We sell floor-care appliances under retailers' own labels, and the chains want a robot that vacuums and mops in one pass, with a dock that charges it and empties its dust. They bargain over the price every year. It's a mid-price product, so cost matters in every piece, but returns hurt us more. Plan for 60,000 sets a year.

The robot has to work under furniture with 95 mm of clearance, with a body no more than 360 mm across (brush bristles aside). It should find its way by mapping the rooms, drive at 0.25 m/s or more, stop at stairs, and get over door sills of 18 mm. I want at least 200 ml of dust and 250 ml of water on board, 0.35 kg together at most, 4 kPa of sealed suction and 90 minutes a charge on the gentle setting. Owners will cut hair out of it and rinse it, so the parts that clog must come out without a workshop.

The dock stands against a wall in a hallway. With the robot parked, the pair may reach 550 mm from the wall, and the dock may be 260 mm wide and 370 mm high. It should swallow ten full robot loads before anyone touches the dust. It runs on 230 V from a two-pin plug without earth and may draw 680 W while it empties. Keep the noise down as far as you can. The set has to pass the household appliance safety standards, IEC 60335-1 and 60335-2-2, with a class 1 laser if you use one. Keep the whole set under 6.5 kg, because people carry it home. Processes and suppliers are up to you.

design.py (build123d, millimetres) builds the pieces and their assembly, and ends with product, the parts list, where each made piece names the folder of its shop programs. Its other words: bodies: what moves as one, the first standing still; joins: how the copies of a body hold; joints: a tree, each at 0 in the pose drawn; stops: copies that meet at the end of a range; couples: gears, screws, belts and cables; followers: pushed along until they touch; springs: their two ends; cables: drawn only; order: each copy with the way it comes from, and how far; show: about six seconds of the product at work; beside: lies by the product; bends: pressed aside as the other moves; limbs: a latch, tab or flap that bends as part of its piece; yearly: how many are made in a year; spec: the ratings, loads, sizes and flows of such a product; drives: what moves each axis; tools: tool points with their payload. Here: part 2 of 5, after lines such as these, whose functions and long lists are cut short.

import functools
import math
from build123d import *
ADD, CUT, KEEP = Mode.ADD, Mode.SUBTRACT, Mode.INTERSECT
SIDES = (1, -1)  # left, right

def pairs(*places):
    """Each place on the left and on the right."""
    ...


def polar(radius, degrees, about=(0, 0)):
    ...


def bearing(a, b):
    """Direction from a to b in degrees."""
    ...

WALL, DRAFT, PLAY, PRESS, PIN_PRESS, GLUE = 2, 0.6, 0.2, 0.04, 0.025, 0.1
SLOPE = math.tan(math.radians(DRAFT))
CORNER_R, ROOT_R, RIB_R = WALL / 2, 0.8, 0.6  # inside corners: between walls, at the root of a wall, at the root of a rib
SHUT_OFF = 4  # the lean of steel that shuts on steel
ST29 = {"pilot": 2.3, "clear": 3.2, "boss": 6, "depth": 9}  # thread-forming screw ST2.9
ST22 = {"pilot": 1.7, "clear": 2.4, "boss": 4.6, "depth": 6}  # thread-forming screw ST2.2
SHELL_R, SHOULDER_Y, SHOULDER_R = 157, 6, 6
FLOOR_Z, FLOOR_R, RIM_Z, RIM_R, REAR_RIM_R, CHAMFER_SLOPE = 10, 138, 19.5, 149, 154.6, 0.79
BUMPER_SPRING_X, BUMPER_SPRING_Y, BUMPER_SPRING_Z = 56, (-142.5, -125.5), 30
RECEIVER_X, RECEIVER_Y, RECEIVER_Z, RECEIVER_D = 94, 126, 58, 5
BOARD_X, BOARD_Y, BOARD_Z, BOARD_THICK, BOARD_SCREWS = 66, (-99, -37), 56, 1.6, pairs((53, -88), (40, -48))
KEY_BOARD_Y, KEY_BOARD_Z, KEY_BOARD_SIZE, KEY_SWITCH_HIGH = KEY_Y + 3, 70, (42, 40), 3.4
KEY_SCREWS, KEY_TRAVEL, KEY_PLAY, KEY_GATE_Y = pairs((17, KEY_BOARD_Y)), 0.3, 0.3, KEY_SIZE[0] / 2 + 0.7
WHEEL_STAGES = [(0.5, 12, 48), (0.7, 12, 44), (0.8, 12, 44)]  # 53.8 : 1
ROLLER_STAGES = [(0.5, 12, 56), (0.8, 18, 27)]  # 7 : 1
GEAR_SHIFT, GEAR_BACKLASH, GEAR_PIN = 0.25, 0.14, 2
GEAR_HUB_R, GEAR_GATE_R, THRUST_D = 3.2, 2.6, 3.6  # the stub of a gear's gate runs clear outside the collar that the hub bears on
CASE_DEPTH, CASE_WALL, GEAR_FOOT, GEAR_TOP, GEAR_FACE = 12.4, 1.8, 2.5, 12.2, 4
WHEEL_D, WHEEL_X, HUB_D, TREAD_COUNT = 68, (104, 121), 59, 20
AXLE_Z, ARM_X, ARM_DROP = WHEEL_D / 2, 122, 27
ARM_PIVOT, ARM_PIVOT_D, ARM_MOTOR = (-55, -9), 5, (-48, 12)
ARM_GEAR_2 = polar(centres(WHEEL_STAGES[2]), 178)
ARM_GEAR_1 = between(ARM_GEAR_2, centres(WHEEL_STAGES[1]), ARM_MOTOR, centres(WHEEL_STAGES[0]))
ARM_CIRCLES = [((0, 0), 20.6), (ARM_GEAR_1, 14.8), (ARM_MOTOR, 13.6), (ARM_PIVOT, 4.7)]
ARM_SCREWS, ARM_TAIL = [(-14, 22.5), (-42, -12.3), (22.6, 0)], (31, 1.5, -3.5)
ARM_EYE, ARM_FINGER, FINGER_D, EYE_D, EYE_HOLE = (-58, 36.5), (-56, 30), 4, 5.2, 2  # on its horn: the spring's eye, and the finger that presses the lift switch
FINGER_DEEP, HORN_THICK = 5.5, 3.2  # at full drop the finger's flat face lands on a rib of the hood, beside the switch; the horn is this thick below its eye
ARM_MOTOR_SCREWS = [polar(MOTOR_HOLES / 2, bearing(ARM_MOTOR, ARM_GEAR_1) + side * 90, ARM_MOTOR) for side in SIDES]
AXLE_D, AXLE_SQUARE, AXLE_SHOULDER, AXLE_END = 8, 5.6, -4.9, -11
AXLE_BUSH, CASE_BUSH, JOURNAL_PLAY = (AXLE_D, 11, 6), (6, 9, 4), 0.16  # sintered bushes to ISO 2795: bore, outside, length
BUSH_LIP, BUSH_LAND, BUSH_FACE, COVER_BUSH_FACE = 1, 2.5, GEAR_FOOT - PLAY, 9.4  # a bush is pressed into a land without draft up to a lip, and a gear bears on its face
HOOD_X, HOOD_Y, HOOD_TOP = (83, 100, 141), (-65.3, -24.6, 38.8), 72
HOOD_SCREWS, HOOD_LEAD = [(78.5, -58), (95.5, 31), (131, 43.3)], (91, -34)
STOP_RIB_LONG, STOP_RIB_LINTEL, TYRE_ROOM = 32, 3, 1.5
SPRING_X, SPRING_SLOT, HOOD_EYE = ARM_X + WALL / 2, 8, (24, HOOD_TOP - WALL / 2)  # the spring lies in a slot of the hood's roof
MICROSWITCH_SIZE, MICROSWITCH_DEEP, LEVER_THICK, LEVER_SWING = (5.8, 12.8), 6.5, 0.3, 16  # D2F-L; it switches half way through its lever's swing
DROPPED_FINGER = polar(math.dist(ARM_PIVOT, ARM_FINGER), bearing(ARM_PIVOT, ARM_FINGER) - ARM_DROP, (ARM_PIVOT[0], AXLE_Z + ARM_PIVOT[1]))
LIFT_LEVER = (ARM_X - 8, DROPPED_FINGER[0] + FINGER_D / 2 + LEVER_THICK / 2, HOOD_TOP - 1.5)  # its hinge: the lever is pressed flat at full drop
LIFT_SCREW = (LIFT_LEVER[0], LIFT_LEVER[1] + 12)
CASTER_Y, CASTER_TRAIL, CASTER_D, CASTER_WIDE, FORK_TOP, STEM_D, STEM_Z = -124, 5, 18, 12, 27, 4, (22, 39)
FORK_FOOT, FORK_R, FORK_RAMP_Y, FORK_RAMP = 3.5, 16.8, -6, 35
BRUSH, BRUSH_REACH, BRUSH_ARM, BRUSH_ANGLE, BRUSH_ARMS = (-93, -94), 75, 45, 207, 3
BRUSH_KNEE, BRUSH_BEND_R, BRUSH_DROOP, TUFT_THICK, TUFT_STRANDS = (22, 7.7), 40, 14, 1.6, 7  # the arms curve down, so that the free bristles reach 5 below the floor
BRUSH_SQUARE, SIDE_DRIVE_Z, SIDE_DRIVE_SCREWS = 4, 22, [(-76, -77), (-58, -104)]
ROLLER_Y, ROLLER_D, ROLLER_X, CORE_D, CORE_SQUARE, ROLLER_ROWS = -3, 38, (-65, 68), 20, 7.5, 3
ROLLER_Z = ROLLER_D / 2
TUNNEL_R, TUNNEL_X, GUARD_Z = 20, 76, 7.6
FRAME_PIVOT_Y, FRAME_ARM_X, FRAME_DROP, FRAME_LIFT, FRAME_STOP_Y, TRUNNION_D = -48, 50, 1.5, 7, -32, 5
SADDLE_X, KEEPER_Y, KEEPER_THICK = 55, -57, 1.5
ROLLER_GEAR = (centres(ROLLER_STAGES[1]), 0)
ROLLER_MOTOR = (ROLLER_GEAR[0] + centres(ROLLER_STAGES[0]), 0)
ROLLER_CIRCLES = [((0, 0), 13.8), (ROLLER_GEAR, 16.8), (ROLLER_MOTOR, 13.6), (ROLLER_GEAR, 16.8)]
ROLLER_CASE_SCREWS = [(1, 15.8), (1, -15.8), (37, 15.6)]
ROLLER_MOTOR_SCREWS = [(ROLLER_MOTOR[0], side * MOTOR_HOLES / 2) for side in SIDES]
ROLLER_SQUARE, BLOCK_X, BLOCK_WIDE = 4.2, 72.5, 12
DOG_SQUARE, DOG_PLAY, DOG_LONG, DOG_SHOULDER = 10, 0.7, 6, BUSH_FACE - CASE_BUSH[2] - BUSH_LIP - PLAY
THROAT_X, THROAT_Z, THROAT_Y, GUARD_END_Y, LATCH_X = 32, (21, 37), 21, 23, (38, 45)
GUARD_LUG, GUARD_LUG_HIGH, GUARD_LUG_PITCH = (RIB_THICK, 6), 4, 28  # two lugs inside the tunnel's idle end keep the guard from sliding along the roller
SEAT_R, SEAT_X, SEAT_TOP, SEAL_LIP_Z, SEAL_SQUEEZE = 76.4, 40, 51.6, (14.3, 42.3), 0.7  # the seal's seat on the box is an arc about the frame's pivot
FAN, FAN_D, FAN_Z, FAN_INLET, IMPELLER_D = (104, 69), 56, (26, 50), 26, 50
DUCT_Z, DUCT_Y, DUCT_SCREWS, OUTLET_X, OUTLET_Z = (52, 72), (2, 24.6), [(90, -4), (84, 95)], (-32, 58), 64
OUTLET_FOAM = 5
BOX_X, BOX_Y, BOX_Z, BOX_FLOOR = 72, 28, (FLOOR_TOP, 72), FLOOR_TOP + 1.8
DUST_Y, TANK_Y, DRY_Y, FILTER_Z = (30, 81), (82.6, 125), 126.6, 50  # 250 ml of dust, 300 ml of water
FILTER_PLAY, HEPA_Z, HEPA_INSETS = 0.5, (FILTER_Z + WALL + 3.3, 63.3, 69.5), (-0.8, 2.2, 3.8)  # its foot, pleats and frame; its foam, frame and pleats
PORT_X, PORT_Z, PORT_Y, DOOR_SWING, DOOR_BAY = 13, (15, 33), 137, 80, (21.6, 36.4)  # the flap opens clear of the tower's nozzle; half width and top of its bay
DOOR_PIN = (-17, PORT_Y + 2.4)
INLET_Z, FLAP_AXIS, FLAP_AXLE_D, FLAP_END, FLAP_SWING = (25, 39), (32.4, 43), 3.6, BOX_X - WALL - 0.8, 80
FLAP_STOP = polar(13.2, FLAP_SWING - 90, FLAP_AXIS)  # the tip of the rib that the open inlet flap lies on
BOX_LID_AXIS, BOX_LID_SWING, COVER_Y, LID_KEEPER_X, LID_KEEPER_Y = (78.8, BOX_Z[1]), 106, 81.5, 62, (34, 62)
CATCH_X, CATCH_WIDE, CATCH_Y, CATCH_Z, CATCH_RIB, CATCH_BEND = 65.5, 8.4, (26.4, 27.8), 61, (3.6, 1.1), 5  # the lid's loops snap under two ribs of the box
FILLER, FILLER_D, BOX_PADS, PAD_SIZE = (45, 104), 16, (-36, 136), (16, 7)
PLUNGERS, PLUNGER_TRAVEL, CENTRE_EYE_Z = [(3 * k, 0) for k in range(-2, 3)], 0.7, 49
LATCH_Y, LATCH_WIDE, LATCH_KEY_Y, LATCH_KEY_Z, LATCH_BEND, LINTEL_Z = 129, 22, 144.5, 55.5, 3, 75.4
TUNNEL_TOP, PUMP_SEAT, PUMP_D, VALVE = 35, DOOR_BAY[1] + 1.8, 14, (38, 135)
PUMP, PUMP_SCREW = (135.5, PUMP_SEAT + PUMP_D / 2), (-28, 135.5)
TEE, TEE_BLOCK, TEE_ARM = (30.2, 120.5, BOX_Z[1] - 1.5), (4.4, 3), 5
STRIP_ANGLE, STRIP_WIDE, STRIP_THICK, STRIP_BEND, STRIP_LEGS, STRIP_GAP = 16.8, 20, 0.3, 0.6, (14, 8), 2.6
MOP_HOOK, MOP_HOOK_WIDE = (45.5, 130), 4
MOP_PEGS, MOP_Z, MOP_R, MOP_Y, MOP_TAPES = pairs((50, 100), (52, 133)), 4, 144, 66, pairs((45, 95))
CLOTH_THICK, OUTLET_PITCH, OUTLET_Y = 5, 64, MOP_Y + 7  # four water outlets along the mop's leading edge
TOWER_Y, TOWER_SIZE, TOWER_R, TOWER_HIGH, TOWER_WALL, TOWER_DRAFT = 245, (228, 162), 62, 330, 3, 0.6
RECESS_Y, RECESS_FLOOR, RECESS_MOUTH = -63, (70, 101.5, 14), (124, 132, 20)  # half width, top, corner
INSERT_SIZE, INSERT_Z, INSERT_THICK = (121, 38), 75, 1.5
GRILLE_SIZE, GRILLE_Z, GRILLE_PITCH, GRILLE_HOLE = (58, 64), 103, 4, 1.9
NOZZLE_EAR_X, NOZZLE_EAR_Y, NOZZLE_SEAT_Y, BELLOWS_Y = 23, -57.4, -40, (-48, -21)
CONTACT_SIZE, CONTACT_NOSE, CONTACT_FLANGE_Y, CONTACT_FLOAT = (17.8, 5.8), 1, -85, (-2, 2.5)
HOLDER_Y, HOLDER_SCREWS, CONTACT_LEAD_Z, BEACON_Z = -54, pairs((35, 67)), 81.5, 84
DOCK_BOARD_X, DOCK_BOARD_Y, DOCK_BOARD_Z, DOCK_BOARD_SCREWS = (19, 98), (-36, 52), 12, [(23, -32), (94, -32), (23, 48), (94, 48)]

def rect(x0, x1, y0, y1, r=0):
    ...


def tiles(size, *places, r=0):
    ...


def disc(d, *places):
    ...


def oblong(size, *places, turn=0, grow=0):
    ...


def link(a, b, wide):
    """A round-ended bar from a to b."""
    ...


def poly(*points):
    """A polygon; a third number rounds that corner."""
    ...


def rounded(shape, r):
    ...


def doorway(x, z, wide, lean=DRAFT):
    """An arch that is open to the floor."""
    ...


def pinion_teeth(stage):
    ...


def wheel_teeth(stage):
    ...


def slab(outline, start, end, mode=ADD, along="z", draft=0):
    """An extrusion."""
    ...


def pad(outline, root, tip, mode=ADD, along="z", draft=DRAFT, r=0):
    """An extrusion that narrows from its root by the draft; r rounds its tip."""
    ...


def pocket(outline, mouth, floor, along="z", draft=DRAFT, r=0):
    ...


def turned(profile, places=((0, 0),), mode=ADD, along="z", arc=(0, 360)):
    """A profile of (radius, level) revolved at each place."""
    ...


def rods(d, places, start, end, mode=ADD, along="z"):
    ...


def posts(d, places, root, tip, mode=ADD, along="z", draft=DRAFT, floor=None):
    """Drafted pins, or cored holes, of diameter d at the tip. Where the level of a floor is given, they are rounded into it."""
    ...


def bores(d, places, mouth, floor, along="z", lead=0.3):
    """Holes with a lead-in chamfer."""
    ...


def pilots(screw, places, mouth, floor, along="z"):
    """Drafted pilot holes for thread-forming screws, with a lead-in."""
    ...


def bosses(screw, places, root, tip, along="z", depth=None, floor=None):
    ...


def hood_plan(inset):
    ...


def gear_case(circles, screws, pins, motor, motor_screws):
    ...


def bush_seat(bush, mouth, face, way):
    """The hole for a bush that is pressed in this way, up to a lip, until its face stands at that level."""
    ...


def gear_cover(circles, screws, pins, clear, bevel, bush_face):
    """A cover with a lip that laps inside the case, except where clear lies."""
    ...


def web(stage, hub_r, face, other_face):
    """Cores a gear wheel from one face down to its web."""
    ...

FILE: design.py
def cluster(wheel_stage, pinion_stage, wheel_face, pinion_face):
    """A wheel and the next stage's pinion in one piece."""
    step = wheel_face + math.copysign(GEAR_FACE, pinion_face - wheel_face)
    with BuildPart() as gear:
        slab(wheel_teeth(wheel_stage), wheel_face, step)
        slab(pinion_teeth(pinion_stage), step, pinion_face)
        web(wheel_stage, GEAR_HUB_R, wheel_face, step)
        if pinion_stage[1] > 12:
            turned([(GEAR_HUB_R, wheel_face), (5, wheel_face), (4.8, pinion_face - 1.8), (GEAR_HUB_R + 0.2, pinion_face - 1.8)], mode=CUT)
        bores(GEAR_PIN + 0.15, [(0, 0)], GEAR_FOOT, GEAR_TOP, lead=0.2)
    return gear.part


def make_first_gear():
    return cluster(WHEEL_STAGES[0], WHEEL_STAGES[1], GEAR_FOOT, GEAR_TOP)


def make_second_gear():
    return cluster(WHEEL_STAGES[1], WHEEL_STAGES[2], GEAR_TOP, GEAR_FOOT)


def make_roller_gear():
    return cluster(ROLLER_STAGES[0], ROLLER_STAGES[1], GEAR_FOOT, GEAR_TOP)


def make_axle_gear():
    face, end = GEAR_FOOT + GEAR_FACE + 0.8, CASE_DEPTH + WALL
    r, tip_r = (AXLE_BUSH[0] - JOURNAL_PLAY) / 2, (CASE_BUSH[0] - JOURNAL_PLAY) / 2
    with BuildPart() as gear:
        slab(wheel_teeth(WHEEL_STAGES[2]), GEAR_FOOT, face)
        web(WHEEL_STAGES[2], AXLE_D / 2 + 0.1, face, GEAR_FOOT)
        turned([(0, AXLE_SHOULDER), (r - 0.2, AXLE_SHOULDER), (r, AXLE_SHOULDER + 0.3), (r, GEAR_FOOT + 1), (r - 0.1, COVER_BUSH_FACE - PLAY),
                (tip_r, COVER_BUSH_FACE - PLAY), (tip_r, end - 0.3), (tip_r - 0.3, end), (0, end)])
        pad(tiles((AXLE_SQUARE, AXLE_SQUARE), r=0.8), AXLE_SHOULDER, AXLE_END)
        posts(3.2, [(0, 0)], end, AXLE_END + 10, CUT)
        pilots(ST29, [(0, 0)], AXLE_END, AXLE_END + 8.5)
    return gear.part


def drive_square(under, root, tip, mode=ADD):
    """The roller's drive square, or the dog's hole for it; both taper by the draft."""
    sizes = (ROLLER_SQUARE - under, ROLLER_SQUARE - under - 2 * SLOPE * DOG_LONG)
    loft([Plane.XY.offset(z) * tiles((size, size), r=0.7) for z, size in zip((root, tip), sizes)], ruled=True, mode=mode)


def make_roller_drive_gear():
    face, end, r = GEAR_TOP - GEAR_FACE - 0.6, CASE_DEPTH + CASE_BUSH[2], (CASE_BUSH[0] - JOURNAL_PLAY) / 2
    with BuildPart() as gear:
        slab(wheel_teeth(ROLLER_STAGES[1]), face, GEAR_TOP)
        web(ROLLER_STAGES[1], 3.6, GEAR_TOP, face)
        turned([(0, DOG_SHOULDER), (r - 0.2, DOG_SHOULDER), (r, DOG_SHOULDER + 0.3), (r, GEAR_FOOT), (3.4, GEAR_FOOT), (3.5, face), (r, GEAR_TOP), (r, end - 0.3), (r - 0.3, end), (0, end)])
        drive_square(0, DOG_SHOULDER, DOG_SHOULDER - DOG_LONG)
        posts(2.8, [(0, 0)], end, 0.8, CUT)
    return gear.part


# Wheel modules

def make_left_arm():
    sleeve_end, (y, z) = HOOD_X[0] + WALL + PLAY - ARM_X, ARM_EYE
    horn = disc(EYE_D, ARM_EYE) + poly((y - EYE_D / 2, z), (y - 3.2, ARM_MOTOR[1]), (ARM_GEAR_1[0], 28), (y + 8, z - 3.8), (y + 0.8, z - 3.6), (y + 0.8, z))
    finger = Pos(*ARM_FINGER) * Rot(0, 0, ARM_DROP) * rect(FINGER_D / 2 - FINGER_DEEP, FINGER_D / 2, -FINGER_D / 2, FINGER_D / 2, CORNER_R)
    with BuildPart() as arm:
        pad(rect(20, *ARM_TAIL), 0, CASE_DEPTH - 3)
        slab(horn - disc(EYE_HOLE, ARM_EYE), 0, WALL)
        pad(finger, 1, LIFT_LEVER[0] - 2.5 - ARM_X)
        fillet(arm.edges(Select.NEW), CORNER_R)
        pad(horn & rect(y - EYE_D, 0, 0, z - 3.8), WALL, HORN_THICK)
        gear_case(ARM_CIRCLES, ARM_SCREWS, [ARM_GEAR_1, ARM_GEAR_2], ARM_MOTOR, ARM_MOTOR_SCREWS)
        posts(8.8, [ARM_PIVOT], 1, CASE_DEPTH)
        posts(8.4, [ARM_PIVOT], 0, sleeve_end)
        bores(ARM_PIVOT_D + PLAY, [ARM_PIVOT], sleeve_end, sleeve_end + 3)  # the pivot bears here and in the cover
        posts(ARM_PIVOT_D + 0.3, [ARM_PIVOT], CASE_DEPTH, sleeve_end + 3, CUT)
        posts(AXLE_BUSH[1] + 4, [(0, 0)], 1, AXLE_SHOULDER + PLAY)
        fillet(arm.edges(Select.NEW), CORNER_R)
        bush_seat(AXLE_BUSH, WALL, BUSH_FACE, -1)
    return arm.part


def make_left_arm_cover():
    end = HOOD_X[2] - WALL - PLAY - ARM_X
    with BuildPart() as cover:
        gear_cover(ARM_CIRCLES, ARM_SCREWS, [ARM_GEAR_1, ARM_GEAR_2], disc(36, ARM_GEAR_2) + disc(12, ARM_PIVOT), 0.9, COVER_BUSH_FACE)
        turned([(0, CASE_DEPTH + 1), (4.2, CASE_DEPTH + 1), (4.2, end - 0.8), (3.4, end), (0, end)], [ARM_PIVOT])
        bores(ARM_PIVOT_D + PLAY, [ARM_PIVOT], end, CASE_DEPTH, lead=0.2)
    return cover.part


def make_left_hood():
    roof, eye, (x, y, _), half = HOOD_TOP - WALL, (SPRING_X, HOOD_EYE[0]), LIFT_LEVER, (MICROSWITCH_SIZE[0] + PLAY) / 2
    (finger_y, finger_z), slot_x, lintel = DROPPED_FINGER, SPRING_X - SPRING_SLOT / 2, roof - STOP_RIB_LINTEL
    front, face, stop_z = HOOD_Y[0] + WALL / 2, finger_y + FINGER_D / 2, finger_z - FINGER_D / 2
    with BuildPart() as rib:  # the arm's lower stop: it bridges the finger's way, curves up clear of the tyre, and is tied to the boss of the switch
        pad(rect(x + half, slot_x, front, face + STOP_RIB_LONG), roof, stop_z)
        slab(poly((front, stop_z), (front, lintel), (face - SLOPE * (lintel - finger_z), lintel, 2 * WALL), (face + SLOPE * FINGER_D / 2, stop_z)), x, slot_x, CUT, "x")
        rods(WHEEL_D + 2 * TYRE_ROOM, [(0, AXLE_Z)], x, slot_x, CUT, "x")
        pad(tiles((2 * half, ST22["boss"] - 1), (x + half / 2, LIFT_SCREW[1])), roof, HOOD_TOP - 7.2)
    with BuildPart() as hood:
        slab(Sketch() + [link(at, (min(max(at[0], 104), 131), min(at[1], 30)), 7) for at in HOOD_SCREWS], RIM_Z, RIM_Z + WALL)
        pad(hood_plan(0), RIM_Z, HOOD_TOP, r=WALL)
        pocket(hood_plan(1.8), RIM_Z, roof, r=CORNER_R)
        rods(ST29["clear"], HOOD_SCREWS, RIM_Z, RIM_Z + WALL, CUT)
        pad(rect(ARM_X - 0.5, HOOD_X[2] - 1, ARM_TAIL[0] - 3.4, ARM_TAIL[0] - 1), roof + 1, AXLE_Z + ARM_TAIL[1])
        fillet(hood.edges(Select.NEW), ROOT_R)
        slab(rect(SPRING_X - SPRING_SLOT / 2, SPRING_X + SPRING_SLOT / 2, ARM_EYE[0] - 4.4, HOOD_EYE[0], 1) - disc(EYE_D, eye) + disc(EYE_HOLE, eye), roof - CORNER_R, HOOD_TOP, CUT)
        add(rib.part)
        posts(ST22["boss"], [LIFT_SCREW], roof + 1, HOOD_TOP - 7.2)
        pilots(ST22, [LIFT_SCREW], HOOD_TOP, HOOD_TOP - ST22["depth"])
        slab(rect(x - half, x + half, y - 4.5, y + MICROSWITCH_DEEP + 0.6) + oblong((14, 7), HOOD_LEAD, turn=90).moved(Pos(0, -3)), roof - CORNER_R, HOOD_TOP, CUT)
        bores(ARM_PIVOT_D - PRESS, [(ARM_PIVOT[0], AXLE_Z + ARM_PIVOT[1])], HOOD_X[2], HOOD_X[0] - 1, "x")
    return hood.part


def mirrored(left, plane):
    with BuildPart() as right:
        add(left)
        mirror(about=plane, mode=Mode.REPLACE)
    return right.part


def make_right_arm():
    return mirrored(make_left_arm(), Plane.XZ)


def make_right_arm_cover():
    return mirrored(make_left_arm_cover(), Plane.XZ)


def make_right_hood():
    return mirrored(make_left_hood(), Plane.YZ)


def make_wheel_hub():
    inner, outer = (x - ARM_X for x in WHEEL_X)
    middle, r, seat = (inner + outer) / 2, HUB_D / 2, AXLE_END - WALL
    with BuildPart() as hub:
        turned([(0, seat), (5, seat), (5.1, middle - 1, CORNER_R), (r - 1.7, middle - 1, CORNER_R), (r - 1.5, inner), (r - 0.1, inner), (r, middle - 1), (r + 1, middle - 1), (r + 1, middle + 1),
                (r, middle + 1), (r - 0.1, outer), (r - 1.5, outer), (r - 1.7, middle + 1, CORNER_R), (5.1, middle + 1, CORNER_R), (5, AXLE_SHOULDER), (0, AXLE_SHOULDER)])
        pad(Sketch() + [Rot(0, 0, 60 * k) * rect(4.6, r - 1.2, -0.7, 0.7) for k in range(6)], middle, AXLE_SHOULDER - 1)
        slab(Sketch() + [Rot(0, 0, 60 * k + 30) * rect(r + 0.1, r + 2, -3, 3) for k in range(6)], middle - 1, middle + 1, CUT)  # keys the tyre
        pocket(tiles((AXLE_SQUARE + 0.1, AXLE_SQUARE + 0.1), r=0.8), AXLE_SHOULDER, AXLE_END)
        rods(ST29["clear"], [(0, 0)], seat, AXLE_END, CUT)
    return hub.part


def make_tyre():
    inner, outer = (x - ARM_X for x in WHEEL_X)
    middle, r = (inner + outer) / 2, WHEEL_D / 2
    with BuildPart() as tyre:
        turned([(HUB_D / 2 - 0.5, inner), (r - 0.8, inner), (r - 0.1, inner + 0.8), (r, middle), (r - 0.1, outer - 0.8), (r - 0.8, outer), (HUB_D / 2 - 0.5, outer)])
        for row, face in enumerate((inner, outer)):
            pocket(Sketch() + [Rot(0, 0, 360 / TREAD_COUNT * (k + row / 2)) * rect(r - 1.8, r + 2, -2, 2) for k in range(TREAD_COUNT)], face, middle, draft=1)
        add(make_wheel_hub(), mode=CUT)
    return tyre.part


def coil(outer, wire, length):  # the room of the coils, and of a wheel spring's hooks
    """A coil spring at its fitted length."""
    with BuildPart() as spring:
        slab(disc(outer) - disc(outer - 2 * wire), 0, length)
    return spring.part


# A wheel spring's hooks bear in the holes of the two eyes. It puts 6.4 N on the tyre on the upper stop and 3.2 N at full drop; the robot's weight on a wheel is 8.6 N.
SPRING_SLANT = bearing((ARM_EYE[0], AXLE_Z + ARM_EYE[1]), HOOD_EYE)
WHEEL_SPRING_ENDS = polar(EYE_HOLE / 2, SPRING_SLANT, (ARM_EYE[0], AXLE_Z + ARM_EYE[1])), polar(-EYE_HOLE / 2, SPRING_SLANT, HOOD_EYE)
WHEEL_SPRING = (6.5, 0.6, math.dist(*WHEEL_SPRING_ENDS))  # outside, wire, fitted length
BUMPER_SPRING = (6.6, 0.45, BUMPER_SPRING_Y[1] - BUMPER_SPRING_Y[0])
NOZZLE_SPRING = (7, 0.5, NOZZLE_SEAT_Y - NOZZLE_EAR_Y - WALL)
CONTACT_SPRING = (5.6, 0.45, HOLDER_Y - CONTACT_FLANGE_Y - 1.5)


def make_wheel_spring():
    return coil(*WHEEL_SPRING)


def make_bumper_spring():
    return coil(*BUMPER_SPRING)


# Caster and side brush

def fork_ramp(foot=FORK_FOOT):
    """What is cut from the front of the fork, so that it rides up a threshold."""
    top = foot + 14 * math.tan(math.radians(FORK_RAMP))
    return poly((FORK_RAMP_Y, 0), (FORK_RAMP_Y, foot), (FORK_RAMP_Y - 14, top), (-40, top), (-40, 0))


def make_caster_fork():
    roof, foot, cheek = FORK_TOP - 3, FORK_FOOT, CASTER_WIDE / 2 + PLAY
    with BuildPart() as fork:
        turned([(0, foot), (FORK_R, foot), (16.5, roof + 1), (15.5, roof + WALL), (3.5, roof + WALL), (3.5, FORK_TOP), (0, FORK_TOP)])
        for x0, x1 in ((-cheek, cheek), (cheek + 1.8, 20), (-20, -cheek - 1.8)):
            pocket(rounded(disc(30) & rect(x0, x1, -20, 20), 1.5), foot, roof, r=CORNER_R)
        slab(fork_ramp(), -20, 20, CUT, "x")
        posts(7.6, [(0, 0)], roof + 1, STEM_Z[0])
        bores(STEM_D - PRESS, [(0, 0)], STEM_Z[0], FORK_TOP, lead=0.2)
        rods(GEAR_PIN - PRESS, [(CASTER_TRAIL, CASTER_D / 2)], -10, 20, CUT, "x")
        rods(2.6, [(CASTER_TRAIL, CASTER_D / 2)], 10, 20, CUT, "x")
    return fork.part


def make_caster_roller():
    half, r = CASTER_WIDE / 2, CASTER_D / 2
    with BuildPart() as roller:
        with BuildSketch(Plane.XZ):
            with BuildLine():
                ThreePointArc((r - 1.5, -half), (r, 0), (r - 1.5, half))
                Polyline((r - 1.5, half), (0, half), (0, -half), (r - 1.5, -half))
            make_face()
        revolve(axis=Axis.Z)
        for side in SIDES:
            turned([(2.7, side * half), (6, side * half), (5.8, side), (2.9, side)], mode=CUT)
        bores(GEAR_PIN + PLAY, [(0, 0)], half, -half, lead=0.2)
    return roller.part


STEM_HEAD, STEM_GROOVE, STEM_TOP = (6.6, 1.2), (2.6, STEM_Z[1] + 0.1, STEM_Z[1] + 1), STEM_Z[1] + 2.2  # the groove has room for the snap ring when it closes


def make_caster_stem():
    with BuildPart() as stem:
        rods(STEM_HEAD[0], [(0, 0)], STEM_Z[0] - STEM_HEAD[1], STEM_Z[0])
        turned([(0, STEM_Z[0]), (STEM_D / 2, STEM_Z[0]), (STEM_D / 2, STEM_TOP - 0.3), (STEM_D / 2 - 0.3, STEM_TOP), (0, STEM_TOP)])
        slab(disc(6) - disc(STEM_GROOVE[0]), *STEM_GROOVE[1:], CUT)
    return stem.part


TUFT_PLACES = [Rot(0, 0, 360 / BRUSH_ARMS * k) for k in range(BRUSH_ARMS)]
BRUSH_ELBOW = polar(BRUSH_BEND_R, 90 - BRUSH_DROOP, (BRUSH_KNEE[0], BRUSH_KNEE[1] - BRUSH_BEND_R))


def on_droop(r):
    """The radius and height of a point on the straight, sloping end of a brush arm."""
    return r, BRUSH_ELBOW[1] - (r - BRUSH_ELBOW[0]) * math.tan(math.radians(BRUSH_DROOP))


def arm_line(start, end):
    """The middle of a brush arm between two radii."""
    with BuildLine(mode=Mode.PRIVATE) as line:
        Line((start, BRUSH_KNEE[1]), BRUSH_KNEE)
        RadiusArc(BRUSH_KNEE, BRUSH_ELBOW, BRUSH_BEND_R)
        Line(BRUSH_ELBOW, on_droop(end))
    return line.wire()


def make_bristle_tuft(free=False):
    """A fan of strands, drawn as they lie bent on the floor; free, they run straight on from the arm."""
    start, lying = on_droop(BRUSH_ARM + 2), TUFT_THICK / 2
    landing = (start[0] + (start[1] - lying) / math.tan(math.radians(BRUSH_DROOP / 2)), lying)
    spread = [k - (TUFT_STRANDS - 1) / 2 for k in range(TUFT_STRANDS)]
    strands = [link((start[0] - 2, 0.3 * k), (BRUSH_REACH - 0.4 - 0.3 * abs(k), 1.5 * k), 0.8) for k in spread]
    with BuildPart() as tuft:
        with BuildSketch(Plane.XZ):
            with BuildLine():
                Line(on_droop(BRUSH_ARM - 9), on_droop(BRUSH_REACH + 1) if free else start)
                if not free:
                    TangentArc(start, landing, tangent=polar(1, -BRUSH_DROOP))
                    Line(landing, (BRUSH_REACH + 1, lying))
                offset(amount=lying)
            make_face()
        extrude(amount=6, both=True)
        slab(rect(BRUSH_ARM - 9, start[0], -1.4, 1.4) + strands, -10, 10, KEEP)
    return tuft.part


def make_side_brush():
    with BuildPart() as arm:
        with BuildSketch(Plane.YZ.offset(8.6)):
            with Locations((0, BRUSH_KNEE[1])):
                add(rounded(poly((2.8, 0), (2.4, 1.8), (-2.4, 1.8), (-2.8, 0), (-2.4, -1.8), (2.4, -1.8)), 0.5))
        sweep(path=Plane.XZ * arm_line(8.6, BRUSH_ARM))
        add(make_bristle_tuft(), mode=CUT)
    with BuildPart() as brush:
        turned([(0, 9), (3.2, 9), (3.3, 5.2), (9, 5.2), (10, 7.6), (9.8, 12), (8, 12), (7.8, 7.6), (4.6, 7.6), (4.4, 17), (0, 17)])  # hub
        with Locations(*TUFT_PLACES):
            add(arm.part)
        pocket(tiles((BRUSH_SQUARE + 0.2, BRUSH_SQUARE + 0.2)), 17, 11)
        rods(ST22["clear"], [(0, 0)], 9, 11, CUT)
    return brush.part


# Roller module

def across(side, x, y, z, turn=0):
    """A place whose z points outward along x, with its x turned from the robot's y."""
    return Plane((side * x, y, z), x_dir=(0, *polar(1, turn)), z_dir=(side, 0, 0)).location


ROLLER_CASE = across(-1, TUNNEL_X, ROLLER_Y, ROLLER_Z, 90)


def arch(r, flare, foot, crown_z=ROLLER_Z):
    with BuildSketch() as outline:
        with BuildLine():
            Polyline((ROLLER_Y - r, crown_z), (ROLLER_Y - r - flare, foot), (ROLLER_Y + r + flare, foot), (ROLLER_Y + r, crown_z))
            ThreePointArc((ROLLER_Y + r, crown_z), (ROLLER_Y, crown_z + r), (ROLLER_Y - r, crown_z))
        make_face()
    return outline.sketch


def throat_bore():
    with BuildPart() as bore:
        pad(rect(-THROAT_X, THROAT_X, *THROAT_Z, 2), THROAT_Y + 6, ROLLER_Y + 4, along="y")
    return bore.part


def boss_core():
    """Cores the rib over the roller's bush, from the gear case."""
    with BuildPart() as core:
        pad(tiles((8, 8), (ROLLER_Y, ROLLER_Z + 10.5), r=1), -TUNNEL_X - WALL, -TUNNEL_X + 0.6, along="x")
    return core.part


def make_roller_frame():
    outer, arm_half = TUNNEL_R + WALL, TRUNNION_D / 2
    with BuildPart() as case:
        gear_case(ROLLER_CIRCLES, ROLLER_CASE_SCREWS, [ROLLER_GEAR], ROLLER_MOTOR, ROLLER_MOTOR_SCREWS)
    with BuildPart() as boss:  # of the bush; it runs up into the roof, so that the core draws
        half = CASE_BUSH[1] / 2 + 1.5
        slab(disc(2 * half, (ROLLER_Y, ROLLER_Z)) + poly(*((ROLLER_Y + side * (half + SLOPE * z), ROLLER_Z + z) for side in SIDES for z in (0, TUNNEL_R + 0.5)[::side])),
             -TUNNEL_X - 1, -TUNNEL_X + 3, along="x")
        pad(rect(-TUNNEL_X - 3, -TUNNEL_X - DOG_SHOULDER, -40, 40), ROLLER_Z + TUNNEL_R + 1, GUARD_Z, KEEP)
    with BuildPart() as tunnel:
        slab(doorway(ROLLER_Y, ROLLER_Z, 2 * TUNNEL_R), -TUNNEL_X - 1, TUNNEL_X + 1, along="x")
        pad(rect(-TUNNEL_X, TUNNEL_X, -40, 40), GUARD_Z - 3, 45, KEEP)
        fillet(tunnel.edges(Select.NEW).filter_by(lambda edge: edge.center().Z > GUARD_Z), CORNER_R)
    with BuildPart() as frame:
        slab(arch(outer, -0.15, GUARD_Z), -TUNNEL_X - WALL, TUNNEL_X + WALL, along="x")
        pad(rect(-THROAT_X - WALL, THROAT_X + WALL, ROLLER_Y, THROAT_Y), ROLLER_Z, THROAT_Z[1] + WALL)
        for side in SIDES:
            arm = rect(side * FRAME_ARM_X - 1.5, side * FRAME_ARM_X + 1.5, FRAME_PIVOT_Y, ROLLER_Y - 10)
            slab(arm, ROLLER_Z - arm_half, ROLLER_Z)
            with BuildPart(mode=Mode.PRIVATE) as gusset:
                pad(arm, ROLLER_Z, 34)
                slab(poly((FRAME_PIVOT_Y - 1, 10), (FRAME_PIVOT_Y - 1, ROLLER_Z + arm_half), (FRAME_PIVOT_Y + 4, ROLLER_Z + arm_half), (-18, 33), (0, 33), (0, 10)), -60, 60, KEEP, "x")
            add(gusset.part)
            rods(TRUNNION_D, [(FRAME_PIVOT_Y, ROLLER_Z)], side * (FRAME_ARM_X - 1.5), side * (SADDLE_X + 2.5), along="x")
            slab(rect(side * (FRAME_ARM_X + 1), side * (SADDLE_X - 1.4), FRAME_PIVOT_Y + 2, FRAME_PIVOT_Y + 5), ROLLER_Z - 1.5, ROLLER_Z + 1.5)
            slab(rect(side * LATCH_X[0], side * LATCH_X[1], ROLLER_Y - outer - 0.8, ROLLER_Y + outer + 0.8), ROLLER_Z - WALL, ROLLER_Z)
        add(tunnel.part, mode=CUT)
        add(throat_bore(), mode=CUT)
        slab(arch(BLOCK_WIDE / 2 + 0.1, 0.15, GUARD_Z - 1), TUNNEL_X - 2, TUNNEL_X + 3, CUT, "x")
        add(boss.part)
        add(ROLLER_CASE * case.part)
        bores(CASE_BUSH[1] - PRESS, [(ROLLER_Y, ROLLER_Z)], -TUNNEL_X - WALL, -TUNNEL_X - BUSH_FACE + CASE_BUSH[2], "x")
        rods(CASE_BUSH[0] + 1, [(ROLLER_Y, ROLLER_Z)], -TUNNEL_X, -TUNNEL_X - DOG_SHOULDER, CUT, "x")
        add(boss_core(), mode=CUT)
        rods(GEAR_PIN - PIN_PRESS, [(ROLLER_Y, ROLLER_Z + ROLLER_GEAR[0])], -TUNNEL_X - WALL, -TUNNEL_X + 1, CUT, "x")
    return frame.part


def make_roller_gear_cover():
    with BuildPart() as cover:
        gear_cover(ROLLER_CIRCLES, ROLLER_CASE_SCREWS, [ROLLER_GEAR], disc(27), 0.25, CASE_DEPTH)
    return cover.part

def foot_outline(grow):
    """The T foot that blades and bristle strips slide into the core with."""
    r = CORE_D / 2
    return rect(r - 3.2 - grow, r - 1.5 + grow, -1.6 - grow, 1.6 + grow) + rect(r - 2, r + 0.5, -0.75 - grow, 0.75 + grow)


def core_outline():
    slots = [Rot(0, 0, 180 / ROLLER_ROWS * k) * foot_outline(0.1) for k in range(2 * ROLLER_ROWS)]
    return disc(CORE_D) - tiles((CORE_SQUARE, CORE_SQUARE), r=1) - slots


def blade_outline():
    return foot_outline(0) + poly((CORE_D / 2, -0.75), (ROLLER_D / 2 - 0.1, -0.45), (ROLLER_D / 2 - 0.1, 0.45), (CORE_D / 2, 0.75))


ROLLER_LONG = ROLLER_X[1] - ROLLER_X[0]


def make_roller_core():
    with BuildPart() as core:
        slab(core_outline(), 0, ROLLER_LONG)
    return core.part


def make_roller_blade():
    with BuildPart() as blade:
        slab(blade_outline(), 0, ROLLER_LONG)
    return blade.part


def make_bristle_strip():
    count = 28
    with BuildPart() as strip:
        slab(foot_outline(0), 0, ROLLER_LONG)
        turned([(0, CORE_D / 2 + 0.3), (0.7, CORE_D / 2 + 0.3), (1.8, ROLLER_D / 2 - 0.1), (0, ROLLER_D / 2 - 0.1)],
               [(0, ROLLER_LONG * (k + 0.5) / count) for k in range(count)], along="x")
    return strip.part


def roller_end():
    slab(disc(CORE_D + 2), -WALL, 0)
    pad(tiles((CORE_SQUARE + PRESS, CORE_SQUARE + PRESS), r=1), 0, 8, draft=0.5)


def make_roller_dog():
    """It is pressed onto the drive gear's square, and turns the roller by its cap."""
    with BuildPart() as dog:
        pad(tiles((DOG_SQUARE, DOG_SQUARE), r=1.2), 0, DOG_LONG)
        chamfer(dog.edges().group_by(Axis.Z)[-1], 0.5)
        drive_square(PRESS, 0, DOG_LONG, CUT)
    return dog.part


def make_drive_cap():
    """The play of its cup lets the roller tilt out by its idle end."""
    cup, shoulder = DOG_SQUARE + DOG_PLAY, -TUNNEL_X - DOG_SHOULDER - ROLLER_X[0]
    mouth, tip = shoulder + 1, shoulder + DOG_LONG
    with BuildPart() as cap:
        roller_end()
        pad(tiles((cup + 2 * WALL, cup + 2 * WALL), r=3), -WALL, mouth)
        pocket(tiles((cup, cup), r=1), mouth, tip + 0.7)
        pocket(tiles((cup + 1, cup + 1), r=1.5), mouth, mouth + 0.6, draft=45)
        rods(2, [(0, 0)], tip + PLAY, tip + 1)
        posts(4, [(0, 0)], 8, 0, CUT)
    return cap.part


def make_idle_cap():
    nose = ROLLER_X[1] - BLOCK_X + PLAY
    with BuildPart() as cap:
        roller_end()
        rods(4.8, [(0, 0)], nose, -WALL)
        bores(3 - PRESS, [(0, 0)], nose, 8, lead=0.2)
    return cap.part


def make_bearing_block():
    flange_x = TUNNEL_X - 0.4
    with BuildPart() as block:
        slab(arch(BLOCK_WIDE / 2 + WALL, 0, GUARD_Z), BLOCK_X, flange_x, along="x")
        slab(arch(BLOCK_WIDE / 2, 0, GUARD_Z), flange_x, TUNNEL_X + WALL, along="x")
        bores(7 - PRESS, [(ROLLER_Y, ROLLER_Z)], BLOCK_X, BLOCK_X + 3, "x")  # bearing 683
        rods(5.4, [(ROLLER_Y, ROLLER_Z)], BLOCK_X, BLOCK_X + 4.3, CUT, "x")
        slab(rect(ROLLER_Y - 4.5, ROLLER_Y + 4.5, GUARD_Z + 1.5, ROLLER_Z - 5.2, 1), BLOCK_X, BLOCK_X + 3, CUT, "x")
    return block.part


def at_guard_hooks(front, rear):
    """Profiles of (reach, z) at the guard's four hooks. Their flanks lean, so that the core pins under the barbs shut off."""
    with BuildPart() as hooks:
        slab(Sketch() + [poly(*((ROLLER_Y + way * y, z) for y, z in profile)) for way, profile in zip(SIDES, (rear, front))], -LATCH_X[1], LATCH_X[1], along="x")
        pad(Sketch() + [rect(side * LATCH_X[0], side * LATCH_X[1], -40, 40) for side in SIDES], GUARD_Z - WALL, ROLLER_Z + 3, KEEP, draft=SHUT_OFF)
    return hooks.part


def guard_cores():
    """The room under the guard's four barbs."""
    reach, under, top = TUNNEL_R + WALL + 1, GUARD_Z - WALL, ROLLER_Z + 0.75
    profile = [(reach, under), (reach, top), (reach - 1.2, top), (reach - 2.2, under)]
    return at_guard_hooks(profile, profile)


def make_roller_guard():
    reach, under = TUNNEL_R + WALL + 1, GUARD_Z - WALL
    hook = lambda slope: [(reach, GUARD_Z), (reach + 1.5, GUARD_Z), (reach + 1.2, ROLLER_Z + 2.8), (reach + 0.2, ROLLER_Z + 2.8), (reach - 0.8, ROLLER_Z + 0.9),
                          (reach - 0.8, ROLLER_Z + 0.6 * slope), (reach - 0.12, ROLLER_Z - 0.08 * slope)]
    with BuildPart() as guard:
        slab(poly((-31, GUARD_Z), (-31, GUARD_Z - 0.8), (-28.5, under), (GUARD_END_Y, under), (GUARD_END_Y, GUARD_Z)), -TUNNEL_X + 0.2, TUNNEL_X + WALL, along="x")
        slab(rect(ROLLER_X[0] - 1, ROLLER_X[1] + 1, ROLLER_Y - 16, ROLLER_Y + 16, 1), under, GUARD_Z, CUT)
        add(guard_cores(), mode=CUT)
        add(at_guard_hooks(hook(0), hook(1)))  # the front barbs are square; the rear ones slope, and let go when a finger pulls the guard down
        lugs = [(TUNNEL_X - PLAY - GUARD_LUG[0] / 2, ROLLER_Y + side * GUARD_LUG_PITCH / 2) for side in SIDES]
        pad(tiles(GUARD_LUG, *lugs), GUARD_Z, GUARD_Z + GUARD_LUG_HIGH, r=0.5)
    return guard.part


def lip_outline():
    return poly((0, 0), (0, -1.2), (1.6, -1.2), (0.4, -4.8), (1.2, -5), (3, -1.2), (4.5, -1.2), (4.5, 0))


def make_guard_lip():
    with BuildPart() as lip:
        slab(lip_outline(), 0, ROLLER_LONG)
    return lip.part


KEEPER_CORNERS = [(-4.3, -4), (4.3, -4), (2.8, 12), (-2.8, 12)]


def make_pivot_keeper():
    with BuildPart() as keeper:
        slab(rounded(poly(*KEEPER_CORNERS), 1), 0, KEEPER_THICK)
        rods(ST29["clear"], [(0, 0)], 0, KEEPER_THICK, CUT)
    return keeper.part


def seat_drum(r):
    """A drum about the roller frame's pivot."""
    with BuildPart() as drum:
        rods(2 * r, [(FRAME_PIVOT_Y, ROLLER_Z)], -SEAT_X - 5, SEAT_X + 5, along="x")
    return drum.part


def make_mouth_seal():
    """Its flared lip bends lightly, and ends on the arc of the box's seat: it presses alike, and all round the inlet, wherever the frame floats."""
    ring = lambda grow: rect(-THROAT_X - grow, THROAT_X + grow, THROAT_Z[0] - grow, THROAT_Z[1] + grow, 2 + grow)
    r, lip, end = SEAT_R + SEAL_SQUEEZE, 1.2, BOX_Y + 2
    lip_y = lambda z: FRAME_PIVOT_Y + math.sqrt(r**2 - (z - ROLLER_Z) ** 2)
    low, high = (root + (z - root) * (end - THROAT_Y) / (lip_y(z) - THROAT_Y) for root, z in zip((THROAT_Z[0] - lip, THROAT_Z[1] + lip), SEAL_LIP_Z))
    flare = lambda inset: rect(inset - THROAT_X - 7, THROAT_X + 7 - inset, low + inset, high - inset, 8 - inset)
    with BuildPart() as seal:
        slab(ring(0.2), THROAT_Y - 3, THROAT_Y, along="y")
        loft([Plane.XZ.offset(-THROAT_Y) * ring(lip), Plane.XZ.offset(-end) * flare(0)])
        slab(ring(-1), THROAT_Y - 3, THROAT_Y, CUT, "y")
        loft([Plane.XZ.offset(-THROAT_Y) * ring(-1), Plane.XZ.offset(-end) * flare(1)], mode=CUT)
        add(seat_drum(r), mode=KEEP)
    return seal.part


# Air duct from the box to the fan

def duct_plan(inset):
    x0, x1, x2, x3 = OUTLET_X[0] - 5 + inset, BOX_X + 4 + inset, HOOD_X[1] - 1 - inset, FAN[0] + 18 - inset
    y0, y1, y2, y3 = DUCT_Y[0] + inset, DUCT_Y[1] - inset, FAN[1] - 19 + inset, FAN[1] + 18 - inset
    with BuildSketch() as plan:
        add(poly((x0, y0), (x2, y0), (x2, y2), (x3, y2), (x3, y3), (x1, y3), (x1, y1), (x0, y1)))
        fillet(plan.vertices().filter_by(lambda v: v.Y > y3 - 1 or v.X > x3 - 1 or (v.X > x2 - 1 and v.Y < y0 + 1)), 14 - inset)
        fillet(plan.vertices().filter_by(lambda v: v.X < x0 + 1), 3 - inset)
        fillet(plan.vertices().filter_by(lambda v: min(math.dist((v.X, v.Y), at) for at in ((x2, y2), (x1, y1))) < 0.1), 1 + inset)
    return plan.sketch


def outlet_notch(y0, y1):
    """The slot at the top of the box's front wall, and the one that faces it in the duct."""
    with BuildPart() as notch:
        pad(rect(*OUTLET_X, y0, y1), BOX_Z[1], OUTLET_Z, draft=SHUT_OFF)
    return notch.part


def make_air_duct():
    with BuildPart() as duct:
        slab(Sketch() + [link(at, (at[0] + 6 * (at[1] > 0), min(max(at[1], 10), 78)), 8) for at in DUCT_SCREWS], DUCT_Z[0], DUCT_Z[0] + WALL)
        pad(duct_plan(0), *DUCT_Z)
        pocket(duct_plan(1.4), DUCT_Z[1], DUCT_Z[0] + 1.8, r=CORNER_R)
        add(outlet_notch(DUCT_Y[1] - 4, DUCT_Y[1] + 4), mode=CUT)
        rods(FAN_INLET, [FAN], DUCT_Z[0], DUCT_Z[0] + WALL, CUT)
        rods(ST29["clear"], DUCT_SCREWS, DUCT_Z[0], DUCT_Z[0] + WALL, CUT)
    return duct.part


def make_duct_lid():
    with BuildPart() as lid:
        slab(duct_plan(0.2), DUCT_Z[1], DUCT_Z[1] + 1.8)
        slab(duct_plan(1.5) - duct_plan(2.6), DUCT_Z[1] - 1, DUCT_Z[1])
    return lid.part


def outlet_gasket_outline():
    return rect(OUTLET_X[0] - 3, OUTLET_X[1] + 3, OUTLET_Z - 3.5, BOX_Z[1] + 2.5, 1.5) - rect(OUTLET_X[0] + 0.5, OUTLET_X[1] - 0.5, OUTLET_Z, BOX_Z[1] - 1.5, 1)


def make_outlet_gasket():
    with BuildPart() as gasket:
        slab(outlet_gasket_outline(), 0, OUTLET_FOAM)
    return gasket.part


def fan_gasket_outline():
    return disc(FAN_INLET + 9) - disc(FAN_INLET)


def make_fan_gasket():
    with BuildPart() as gasket:
        slab(fan_gasket_outline(), 0, 3)
    return gasket.part


# Dust and water box

def box_plan(inset, front=BOX_Y, r=3):
    return rounded(disc(2 * (SHELL_R - inset)) & rect(-BOX_X + inset, BOX_X - inset, front, 200), r)


def emptying_port():
    """The tunnel from the dust chamber through the tank to the recess of the flap."""
    with BuildPart() as port:
        pad(rect(-DOOR_BAY[0], DOOR_BAY[0], BOX_FLOOR, DOOR_BAY[1], 1), SHELL_R + 24, PORT_Y, along="y")
        pad(rect(-PORT_X, PORT_X, *PORT_Z, 3), PORT_Y, DUST_Y[1] - 5, along="y")
    return port.part


def box_inlet():
    with BuildPart() as inlet:
        pad(rect(-THROAT_X, THROAT_X, *INLET_Z, 2), THROAT_Y, DUST_Y[0] + 2, along="y")
    return inlet.part


def seat_core():
    """The hollow behind the mouth seal's seat."""
    foot = INLET_Z[1] + 3.5
    with BuildPart() as core:
        slab(poly((BOX_Y - 4.9, SEAT_TOP), (BOX_Y - 1.5, foot), (BOX_Y - 0.4, foot), (BOX_Y - 0.3, SEAT_TOP)), -SEAT_X, SEAT_X, along="x")
        pad(rect(WALL - SEAT_X, SEAT_X - WALL, BOX_Y - 9, BOX_Y + 3), SEAT_TOP, foot, KEEP)
    return core.part


def strip_seats():
    with BuildPart() as seats:
        for side in SIDES:
            slab(Rot(0, 0, side * STRIP_ANGLE) * rect(-STRIP_WIDE / 2 - 0.1, STRIP_WIDE / 2 + 0.1, 150, 160), BOX_Z[1] - 0.7, BOX_Z[1])
    return seats.part


def latch_window():
    with BuildPart() as window:
        pad(rect(-LATCH_WIDE / 2 - 0.7, LATCH_WIDE / 2 + 0.7, 150, 160), BOX_Z[1], LATCH_KEY_Z - 1.6)
    return window.part


def make_box():
    bottom, top = BOX_Z
    inner, rib_y = BOX_X - WALL, BOX_Y - CATCH_RIB[1]
    with BuildPart() as seat:
        pad(rect(-SEAT_X, SEAT_X, BOX_Y - 8, BOX_Y + 1.5), SEAT_TOP, ROLLER_Z)
        add(seat_drum(SEAT_R), mode=CUT)
        pad(rect(-SEAT_X, SEAT_X, BOX_Y - 0.3, BOX_Y + 1.5), SEAT_TOP, OUTLET_Z - 3, draft=3)  # the wall over the seat leans the other way, so that the core draws
        add(seat_core(), mode=CUT)
    with BuildPart() as ribs:  # they ramp up from the rim
        slab(poly((BOX_Y + 1, top), (BOX_Y, top), (rib_y, top - 2), (rib_y + 0.1, CATCH_Z), (BOX_Y + 1, CATCH_Z)), -inner, inner, along="x")
        pad(tiles((CATCH_RIB[0], 6), *pairs((CATCH_X, BOX_Y))), top, CATCH_Z, KEEP)
    with BuildPart() as rooms:  # for the dust, the water and the pump; level 0 is the rim
        for plan in (rect(-inner, inner, *DUST_Y), rect(-inner, inner, *TANK_Y), rect(-inner, inner, DRY_Y, 200) & disc(2 * (SHELL_R - WALL))):
            pad(plan, 0, top - BOX_FLOOR)
        fillet(rooms.edges().filter_by(lambda edge: edge.center().Z > 1), CORNER_R)
    with BuildPart() as box:
        pad(box_plan(0), top, bottom, r=1.2)
        add([seat.part, ribs.part])
        add(Pos(0, 0, top) * Rot(0, 180, 0) * rooms.part, mode=CUT)
        pad(rect(-DOOR_BAY[0] - 1.8, DOOR_BAY[0] + 1.8, PORT_Y - WALL, 170) & disc(2 * SHELL_R - 2.8), bottom + 1, PUMP_SEAT)
        fillet(box.edges(Select.NEW), ROOT_R)
        pad(rect(-PORT_X - 1.9, PORT_X + 1.9, DUST_Y[1], PORT_Y + 1), bottom + 1, TUNNEL_TOP, r=1.5)
        fillet(box.edges(Select.NEW), RIB_R)
        add(emptying_port(), mode=CUT)
        bores(GEAR_PIN - PIN_PRESS, [DOOR_PIN], bottom, 39, lead=0.2)
        add(box_inlet(), mode=CUT)
        add(outlet_notch(BOX_Y - 3, DUST_Y[0] + 3), mode=CUT)
        rods(RECEIVER_D, [(0, CENTRE_EYE_Z)], SHELL_R - 4, SHELL_R + 1, CUT, "y")
        # ledges of the filters, cheeks of the lid's hinge, and the holes that the pins of lid and inlet flap turn in
        pad(tiles((5, 1.8), *pairs((inner - 1.8, 42), (inner - 1.8, 69))), bottom + 1, FILTER_Z)
        fillet(box.edges(Select.NEW), RIB_R)
        slab(tiles((WALL, DUST_Y[1] - BOX_Y - 4), *pairs((BOX_X - WALL / 2, (BOX_Y + 4 + DUST_Y[1]) / 2))), top, top + 2.4)
        for side in SIDES:
            rods(1.5 + PLAY, [BOX_LID_AXIS, FLAP_AXIS], side * (inner - 1), side * (BOX_X + 1), CUT, "x")
        add([strip_seats(), latch_window()], mode=CUT)
        slab(tiles((TEE_BLOCK[0] + GLUE, 4), (TEE[0], TANK_Y[1] + 1)), top - TEE_BLOCK[1] - GLUE / 2, top, CUT)  # seat of the pickup tee
        bosses(ST22, [PUMP_SCREW], bottom + 1, PUMP_SEAT)
        posts(7.4, [*MOP_PEGS, VALVE], bottom + 1, bottom + 7)
        bores(4, MOP_PEGS, bottom, bottom + 5.4)
        slab(tiles((2, MOP_HOOK_WIDE + 2 * PLAY), *pairs((MOP_HOOK[0] - 1, MOP_HOOK[1]))), bottom, BOX_FLOOR + CORNER_R, CUT)
        bores(4, [VALVE], bottom + 7, bottom)
    return box.part


def thumb_well():
    """In the latch's key: the thumb presses its floor down, and draws the box out with the fingers under it."""
    with BuildPart() as well:
        pad(rect(1.4 - LATCH_WIDE / 2, LATCH_WIDE / 2 - 1.4, LATCH_KEY_Z + 1.8, BOX_Z[1], 1), SHELL_R + 3, LATCH_KEY_Y + 1.9, along="y")
    return well.part


def plunger_ramp(y):
    """The lead-in that lifts the spring pins as the box slides under them."""
    top = BOX_Z[1] + WALL
    return poly((y, top - 1.1), (y + 3, top), (y, top))


def make_box_cover():
    under, top = BOX_Z[1], BOX_Z[1] + WALL
    inner, half = BOX_X - WALL - 0.1, LATCH_WIDE / 2
    with BuildPart() as cover:
        slab(box_plan(0, COVER_Y), under, top)
        slab(rect(-inner, inner, TANK_Y[0] + 0.1, TANK_Y[1] - 0.1, 1.5) - rect(1.2 - inner, inner - 1.2, TANK_Y[0] + 1.3, TANK_Y[1] - 1.3, 1) - tiles((6.4, 10), (TEE[0], TANK_Y[1])), under - 1.5, under)
        pad(rect(-half, half, LATCH_KEY_Y, SHELL_R - 0.7), under, LATCH_KEY_Z)
        add(thumb_well(), mode=CUT)
        slab(plunger_ramp(COVER_Y), BOX_PADS[0] - 10, BOX_PADS[0] + 10, CUT, "x")
        slab(tiles((1.2, 40), *pairs((half + 0.6, LATCH_Y + 20))), under, top, CUT)
        slab(poly((149.5, top), (153.4, LINTEL_Z + 0.7), (154.2, LINTEL_Z + 0.7), (154.2, top)), -6, 6, along="x")
        bores(FILLER_D, [FILLER], top, under)
        slab(tiles(PAD_SIZE, BOX_PADS), under, top, CUT)
    return cover.part


def catch_windows():
    with BuildPart() as windows:
        pad(Sketch() + [rect(x - CATCH_RIB[0] / 2 - 0.4, x + CATCH_RIB[0] / 2 + 0.4, CATCH_Y[0] - 2, BOX_Y + 0.3) for x, _ in pairs((CATCH_X, 0))], BOX_Z[1] + WALL, CATCH_Z - 0.05)
    return windows.part


def make_filter_lid():
    half, (y, z), (front, back) = BOX_X - WALL - PLAY, BOX_LID_AXIS, CATCH_Y
    with BuildPart() as loops:  # a fingernail lifts each by its flared end
        slab(poly((BOX_Y + 1, z + WALL), (front, z + WALL), (front - 0.15, CATCH_Z - 1), (front - 0.5, CATCH_Z - 2), (front - 0.5, CATCH_Z - 3.4), (back - 0.8, CATCH_Z - 3.4), (back - 0.15, CATCH_Z - 1),
                  (back, z), (BOX_Y + 1, z)), -half, half, along="x")
        pad(tiles((CATCH_WIDE, 8), *pairs((CATCH_X, BOX_Y))), z + WALL, CATCH_Z - 4, KEEP)
    with BuildPart() as lid:
        slab(rect(-half, half, BOX_Y + 0.1, y) - tiles((2.8, 2.4), *pairs((half, y))), z, z + WALL)  # notched to clear the chamber's corners
        rods(2 * WALL - 0.1, [BOX_LID_AXIS], 1.4 - half, half - 1.4, along="x")
        pad(tiles((1.4, 26), *pairs((20, 52), (62, 52))), z + 1, HEPA_Z[1])
        add(loops.part)
        add(catch_windows(), mode=CUT)
        slab(plunger_ramp(BOX_Y + 0.1), BOX_PADS[0] - 10, BOX_PADS[0] + 10, CUT, "x")
        for side in SIDES:
            rods(1.5 - PIN_PRESS, [BOX_LID_AXIS], side * half, side * (half - 6.2), CUT, "x")
    return lid.part


def filter_outline(inset=FILTER_PLAY):
    """The dust chamber's plan, so far inside its walls."""
    half = BOX_X - WALL - inset
    return rect(-half, half, DUST_Y[0] + inset, DUST_Y[1] - inset, 1.5)


def make_filter_frame():
    stop_y, stop_z = FLAP_STOP
    with BuildPart() as frame:
        slab(filter_outline() - tiles((30, 40), *pairs((17.5, 56.5), (50.5, 56.5)), r=2), FILTER_Z, FILTER_Z + WALL)
        pad(rect(-0.9, 0.9, stop_y - 0.1, stop_y + 4), FILTER_Z + 1, stop_z)
    return frame.part


def make_foam_filter():
    with BuildPart() as foam:
        slab(filter_outline(), 0, 3)
    return foam.part


def make_inlet_flap():
    y, z = FLAP_AXIS
    with BuildPart() as flap:
        slab(rect(-THROAT_X - 2.4, THROAT_X + 2.4, INLET_Z[0] - 2, z), y - FLAP_AXLE_D / 2 + 0.05, y, along="y")
        rods(FLAP_AXLE_D, [FLAP_AXIS], -FLAP_END, FLAP_END, along="x")
        for side in SIDES:
            bores(1.5 - PIN_PRESS, [FLAP_AXIS], side * FLAP_END, side * (FLAP_END - 6), "x", 0.2)
    return flap.part


def make_emptying_flap():
    x, y = DOOR_PIN
    fin_x, wall = 10.5, DOOR_BAY[0] - SLOPE * (SHELL_R + 24 - y - 11.5)
    fin = (wall + x + fin_x * math.cos(math.radians(DOOR_SWING))) / math.sin(math.radians(DOOR_SWING))
    with BuildPart() as flap:
        slab(rect(x + 2.6, PORT_X + 1.5, PORT_Z[0] - 0.6, PORT_Z[1] + 1.5, 1), PORT_Y, y, along="y")
        for z0, z1 in ((PORT_Z[0] - 0.6, 20.5), (29.5, 35.8)):
            slab(disc(4.2, DOOR_PIN) + rect(x, x + 5, y - 2.1, y), z0, z1)
        pad(rect(x + fin_x - SLOPE * fin, x + fin_x + WALL, 17, 26), y, y + fin, along="y")  # stops on the side of the bay
        rods(GEAR_PIN + PLAY, [DOOR_PIN], 10, 40, CUT)
    return flap.part


def make_filler_plug():
    r = FILLER_D / 2
    with BuildPart() as plug:
        turned([(0, 1), (r + 2.5, 1), (r + 2.5, 0), (r + 0.3, 0), (r + 0.3, -4), (r - 0.6, -5), (r - 1.6, -5), (r - 1.5, -0.4), (0, -0.4)])
        slab(oblong((14, 8), (-r - 3, 0)), 0, 1)
        rods(0.8, [(0, 0)], -1, 1, CUT)  # lets air into the tank as the pump draws
    return plug.part


def make_charging_strip():
    t, r, (outer, inner) = STRIP_THICK, STRIP_BEND, STRIP_LEGS
    with BuildPart() as strip:
        with BuildSketch(Plane.YZ):
            add(rect(-STRIP_GAP - t, t, -30, 0, r + t) - rect(-STRIP_GAP, 0, -40, -t, r) - rect(-5, 5, -40, -outer) - rect(-5, -1, -40, -inner))
        extrude(amount=STRIP_WIDE / 2, both=True)
    return strip.part


def mop_outline(grow=0):
    return rounded(disc(2 * (MOP_R + grow)) & rect(-200, 200, MOP_Y - grow, 200), 10 + grow)


def at_mop_hooks(profile):
    """A profile of (outward, z) at the mop plate's two hooks. Its flanks lean, so that the core pins under the barbs shut off."""
    (x, y), wide = MOP_HOOK, MOP_HOOK_WIDE + 2 * (BOX_Z[0] - MOP_Z) * math.tan(math.radians(SHUT_OFF))
    with BuildPart() as hooks:
        slab(Sketch() + [poly(*((side * (x + out), z) for out, z in profile)) for side in SIDES], y - 3, y + 3, along="y")
        pad(tiles((2 * x + 8, wide), (0, y)), MOP_Z, BOX_FLOOR + 3, KEEP, draft=SHUT_OFF)
    return hooks.part


def mop_cores():
    """The room under the barbs of the mop plate."""
    return at_mop_hooks([(-0.1, MOP_Z), (1.6, MOP_Z), (0.9, BOX_FLOOR + 0.5), (-0.1, BOX_FLOOR + 0.5)])


def make_mop_plate():
    top, y, peg_r = MOP_Z + WALL, VALVE[1], 2 - PLAY / 2
    hook = [(-1.2, top), (-0.1, top), (0, BOX_FLOOR), (0.5, BOX_FLOOR + 0.5), (0.5, BOX_FLOOR + 0.7), (-0.2, BOX_FLOOR + 2.2), (-0.9, BOX_FLOOR + 2.2)]
    outlets, fork_y = [(OUTLET_PITCH * (k - 1.5), OUTLET_Y) for k in range(4)], OUTLET_Y + 11
    runs = [(VALVE, (0, y)), ((0, y), (0, fork_y)), pairs((OUTLET_PITCH, fork_y)), outlets[:2], outlets[2:], *zip(pairs((OUTLET_PITCH, fork_y)), pairs((OUTLET_PITCH, OUTLET_Y)))]
    channel = lambda wide: Sketch() + [link(a, b, wide) for a, b in runs]  # equally long from the valve to each outlet
    with BuildPart() as plate:
        slab(mop_outline(), MOP_Z, top)
        slab(mop_outline() - mop_outline(-1.5), top, top + 2.5)
        slab(channel(6) + disc(8, VALVE) - channel(3.4) - disc(5.4, VALVE), top, top + 2.5)
        rods(2, outlets, MOP_Z, top, CUT)
        turned([(0, MOP_Z + 1), (3.6, MOP_Z + 1), (3.5, BOX_Z[0]), (peg_r, BOX_Z[0]), (peg_r, BOX_Z[0] + 4.5), (1.5, BOX_Z[0] + 5), (0, BOX_Z[0] + 5)], MOP_PEGS)
        posts(3.6, MOP_PEGS, MOP_Z, BOX_Z[0] - 1.8, CUT)
        add(mop_cores(), mode=CUT)
        add(at_mop_hooks(hook))  # their barbs slope both ways, so that a hand pulls the plate off
    return plate.part


def make_mop_cloth():
    """Drawn free. It is thicker than the room under the plate, so the robot's tail rides on it, with the weight that the wheel springs leave: 1.5 N dry, 4.5 N with a full tank."""
    with BuildPart() as cloth:
        slab(mop_outline(1), 0, CLOTH_THICK)
    return cloth.part


# Boards

def bare_board(outline, holes, d):
    with BuildPart() as board:
        slab(outline - disc(d, *holes), 0, BOARD_THICK)
    return board.part


def make_main_board():
    return bare_board(rect(-BOARD_X, BOARD_X, *BOARD_Y, 3), BOARD_SCREWS, 3.2)


def make_key_board():
    return bare_board(tiles(KEY_BOARD_SIZE, (0, KEY_BOARD_Y), r=3), KEY_SCREWS, 2.7)


def make_dock_board():
    return bare_board(rect(*DOCK_BOARD_X, *DOCK_BOARD_Y, 3), DOCK_BOARD_SCREWS, 3.2)


# Tower

def tower_plan(inset):
    return tiles((TOWER_SIZE[0] - 2 * inset, TOWER_SIZE[1] - 2 * inset), r=TOWER_R - inset)


def dock_recess(back=0):
    """The hollow that the robot backs into. It leans by the draft."""
    with BuildPart() as recess:
        for y, (half, top, corner) in ((-TOWER_SIZE[1] / 2 - 1, RECESS_MOUTH), (RECESS_Y, RECESS_FLOOR)):
            with BuildSketch(Plane.XZ.offset(-y - back)):
                add(rect(-half, half, -40, top, corner))
        loft(ruled=True)
    return recess.part.rotate(Axis((0, RECESS_Y, INSERT_Z), (1, 0, 0)), DRAFT)


def grille_holes():
    """Staggered holes in a field with round corners."""
    (wide, high), corner = GRILLE_SIZE, 16
    spots = [(i * GRILLE_PITCH, (j + i % 2 / 2) * GRILLE_PITCH) for i in range(-8, 9) for j in range(-9, 9)]
    return [(y, GRILLE_Z + z) for y, z in spots if math.hypot(max(abs(y) - wide / 2 + corner, 0), max(abs(z) - high / 2 + corner, 0)) < corner]


def insert_outline(grow=0):
    return tiles((INSERT_SIZE[0] + 2 * grow, INSERT_SIZE[1] + 2 * grow), (0, INSERT_Z), r=8 + grow)
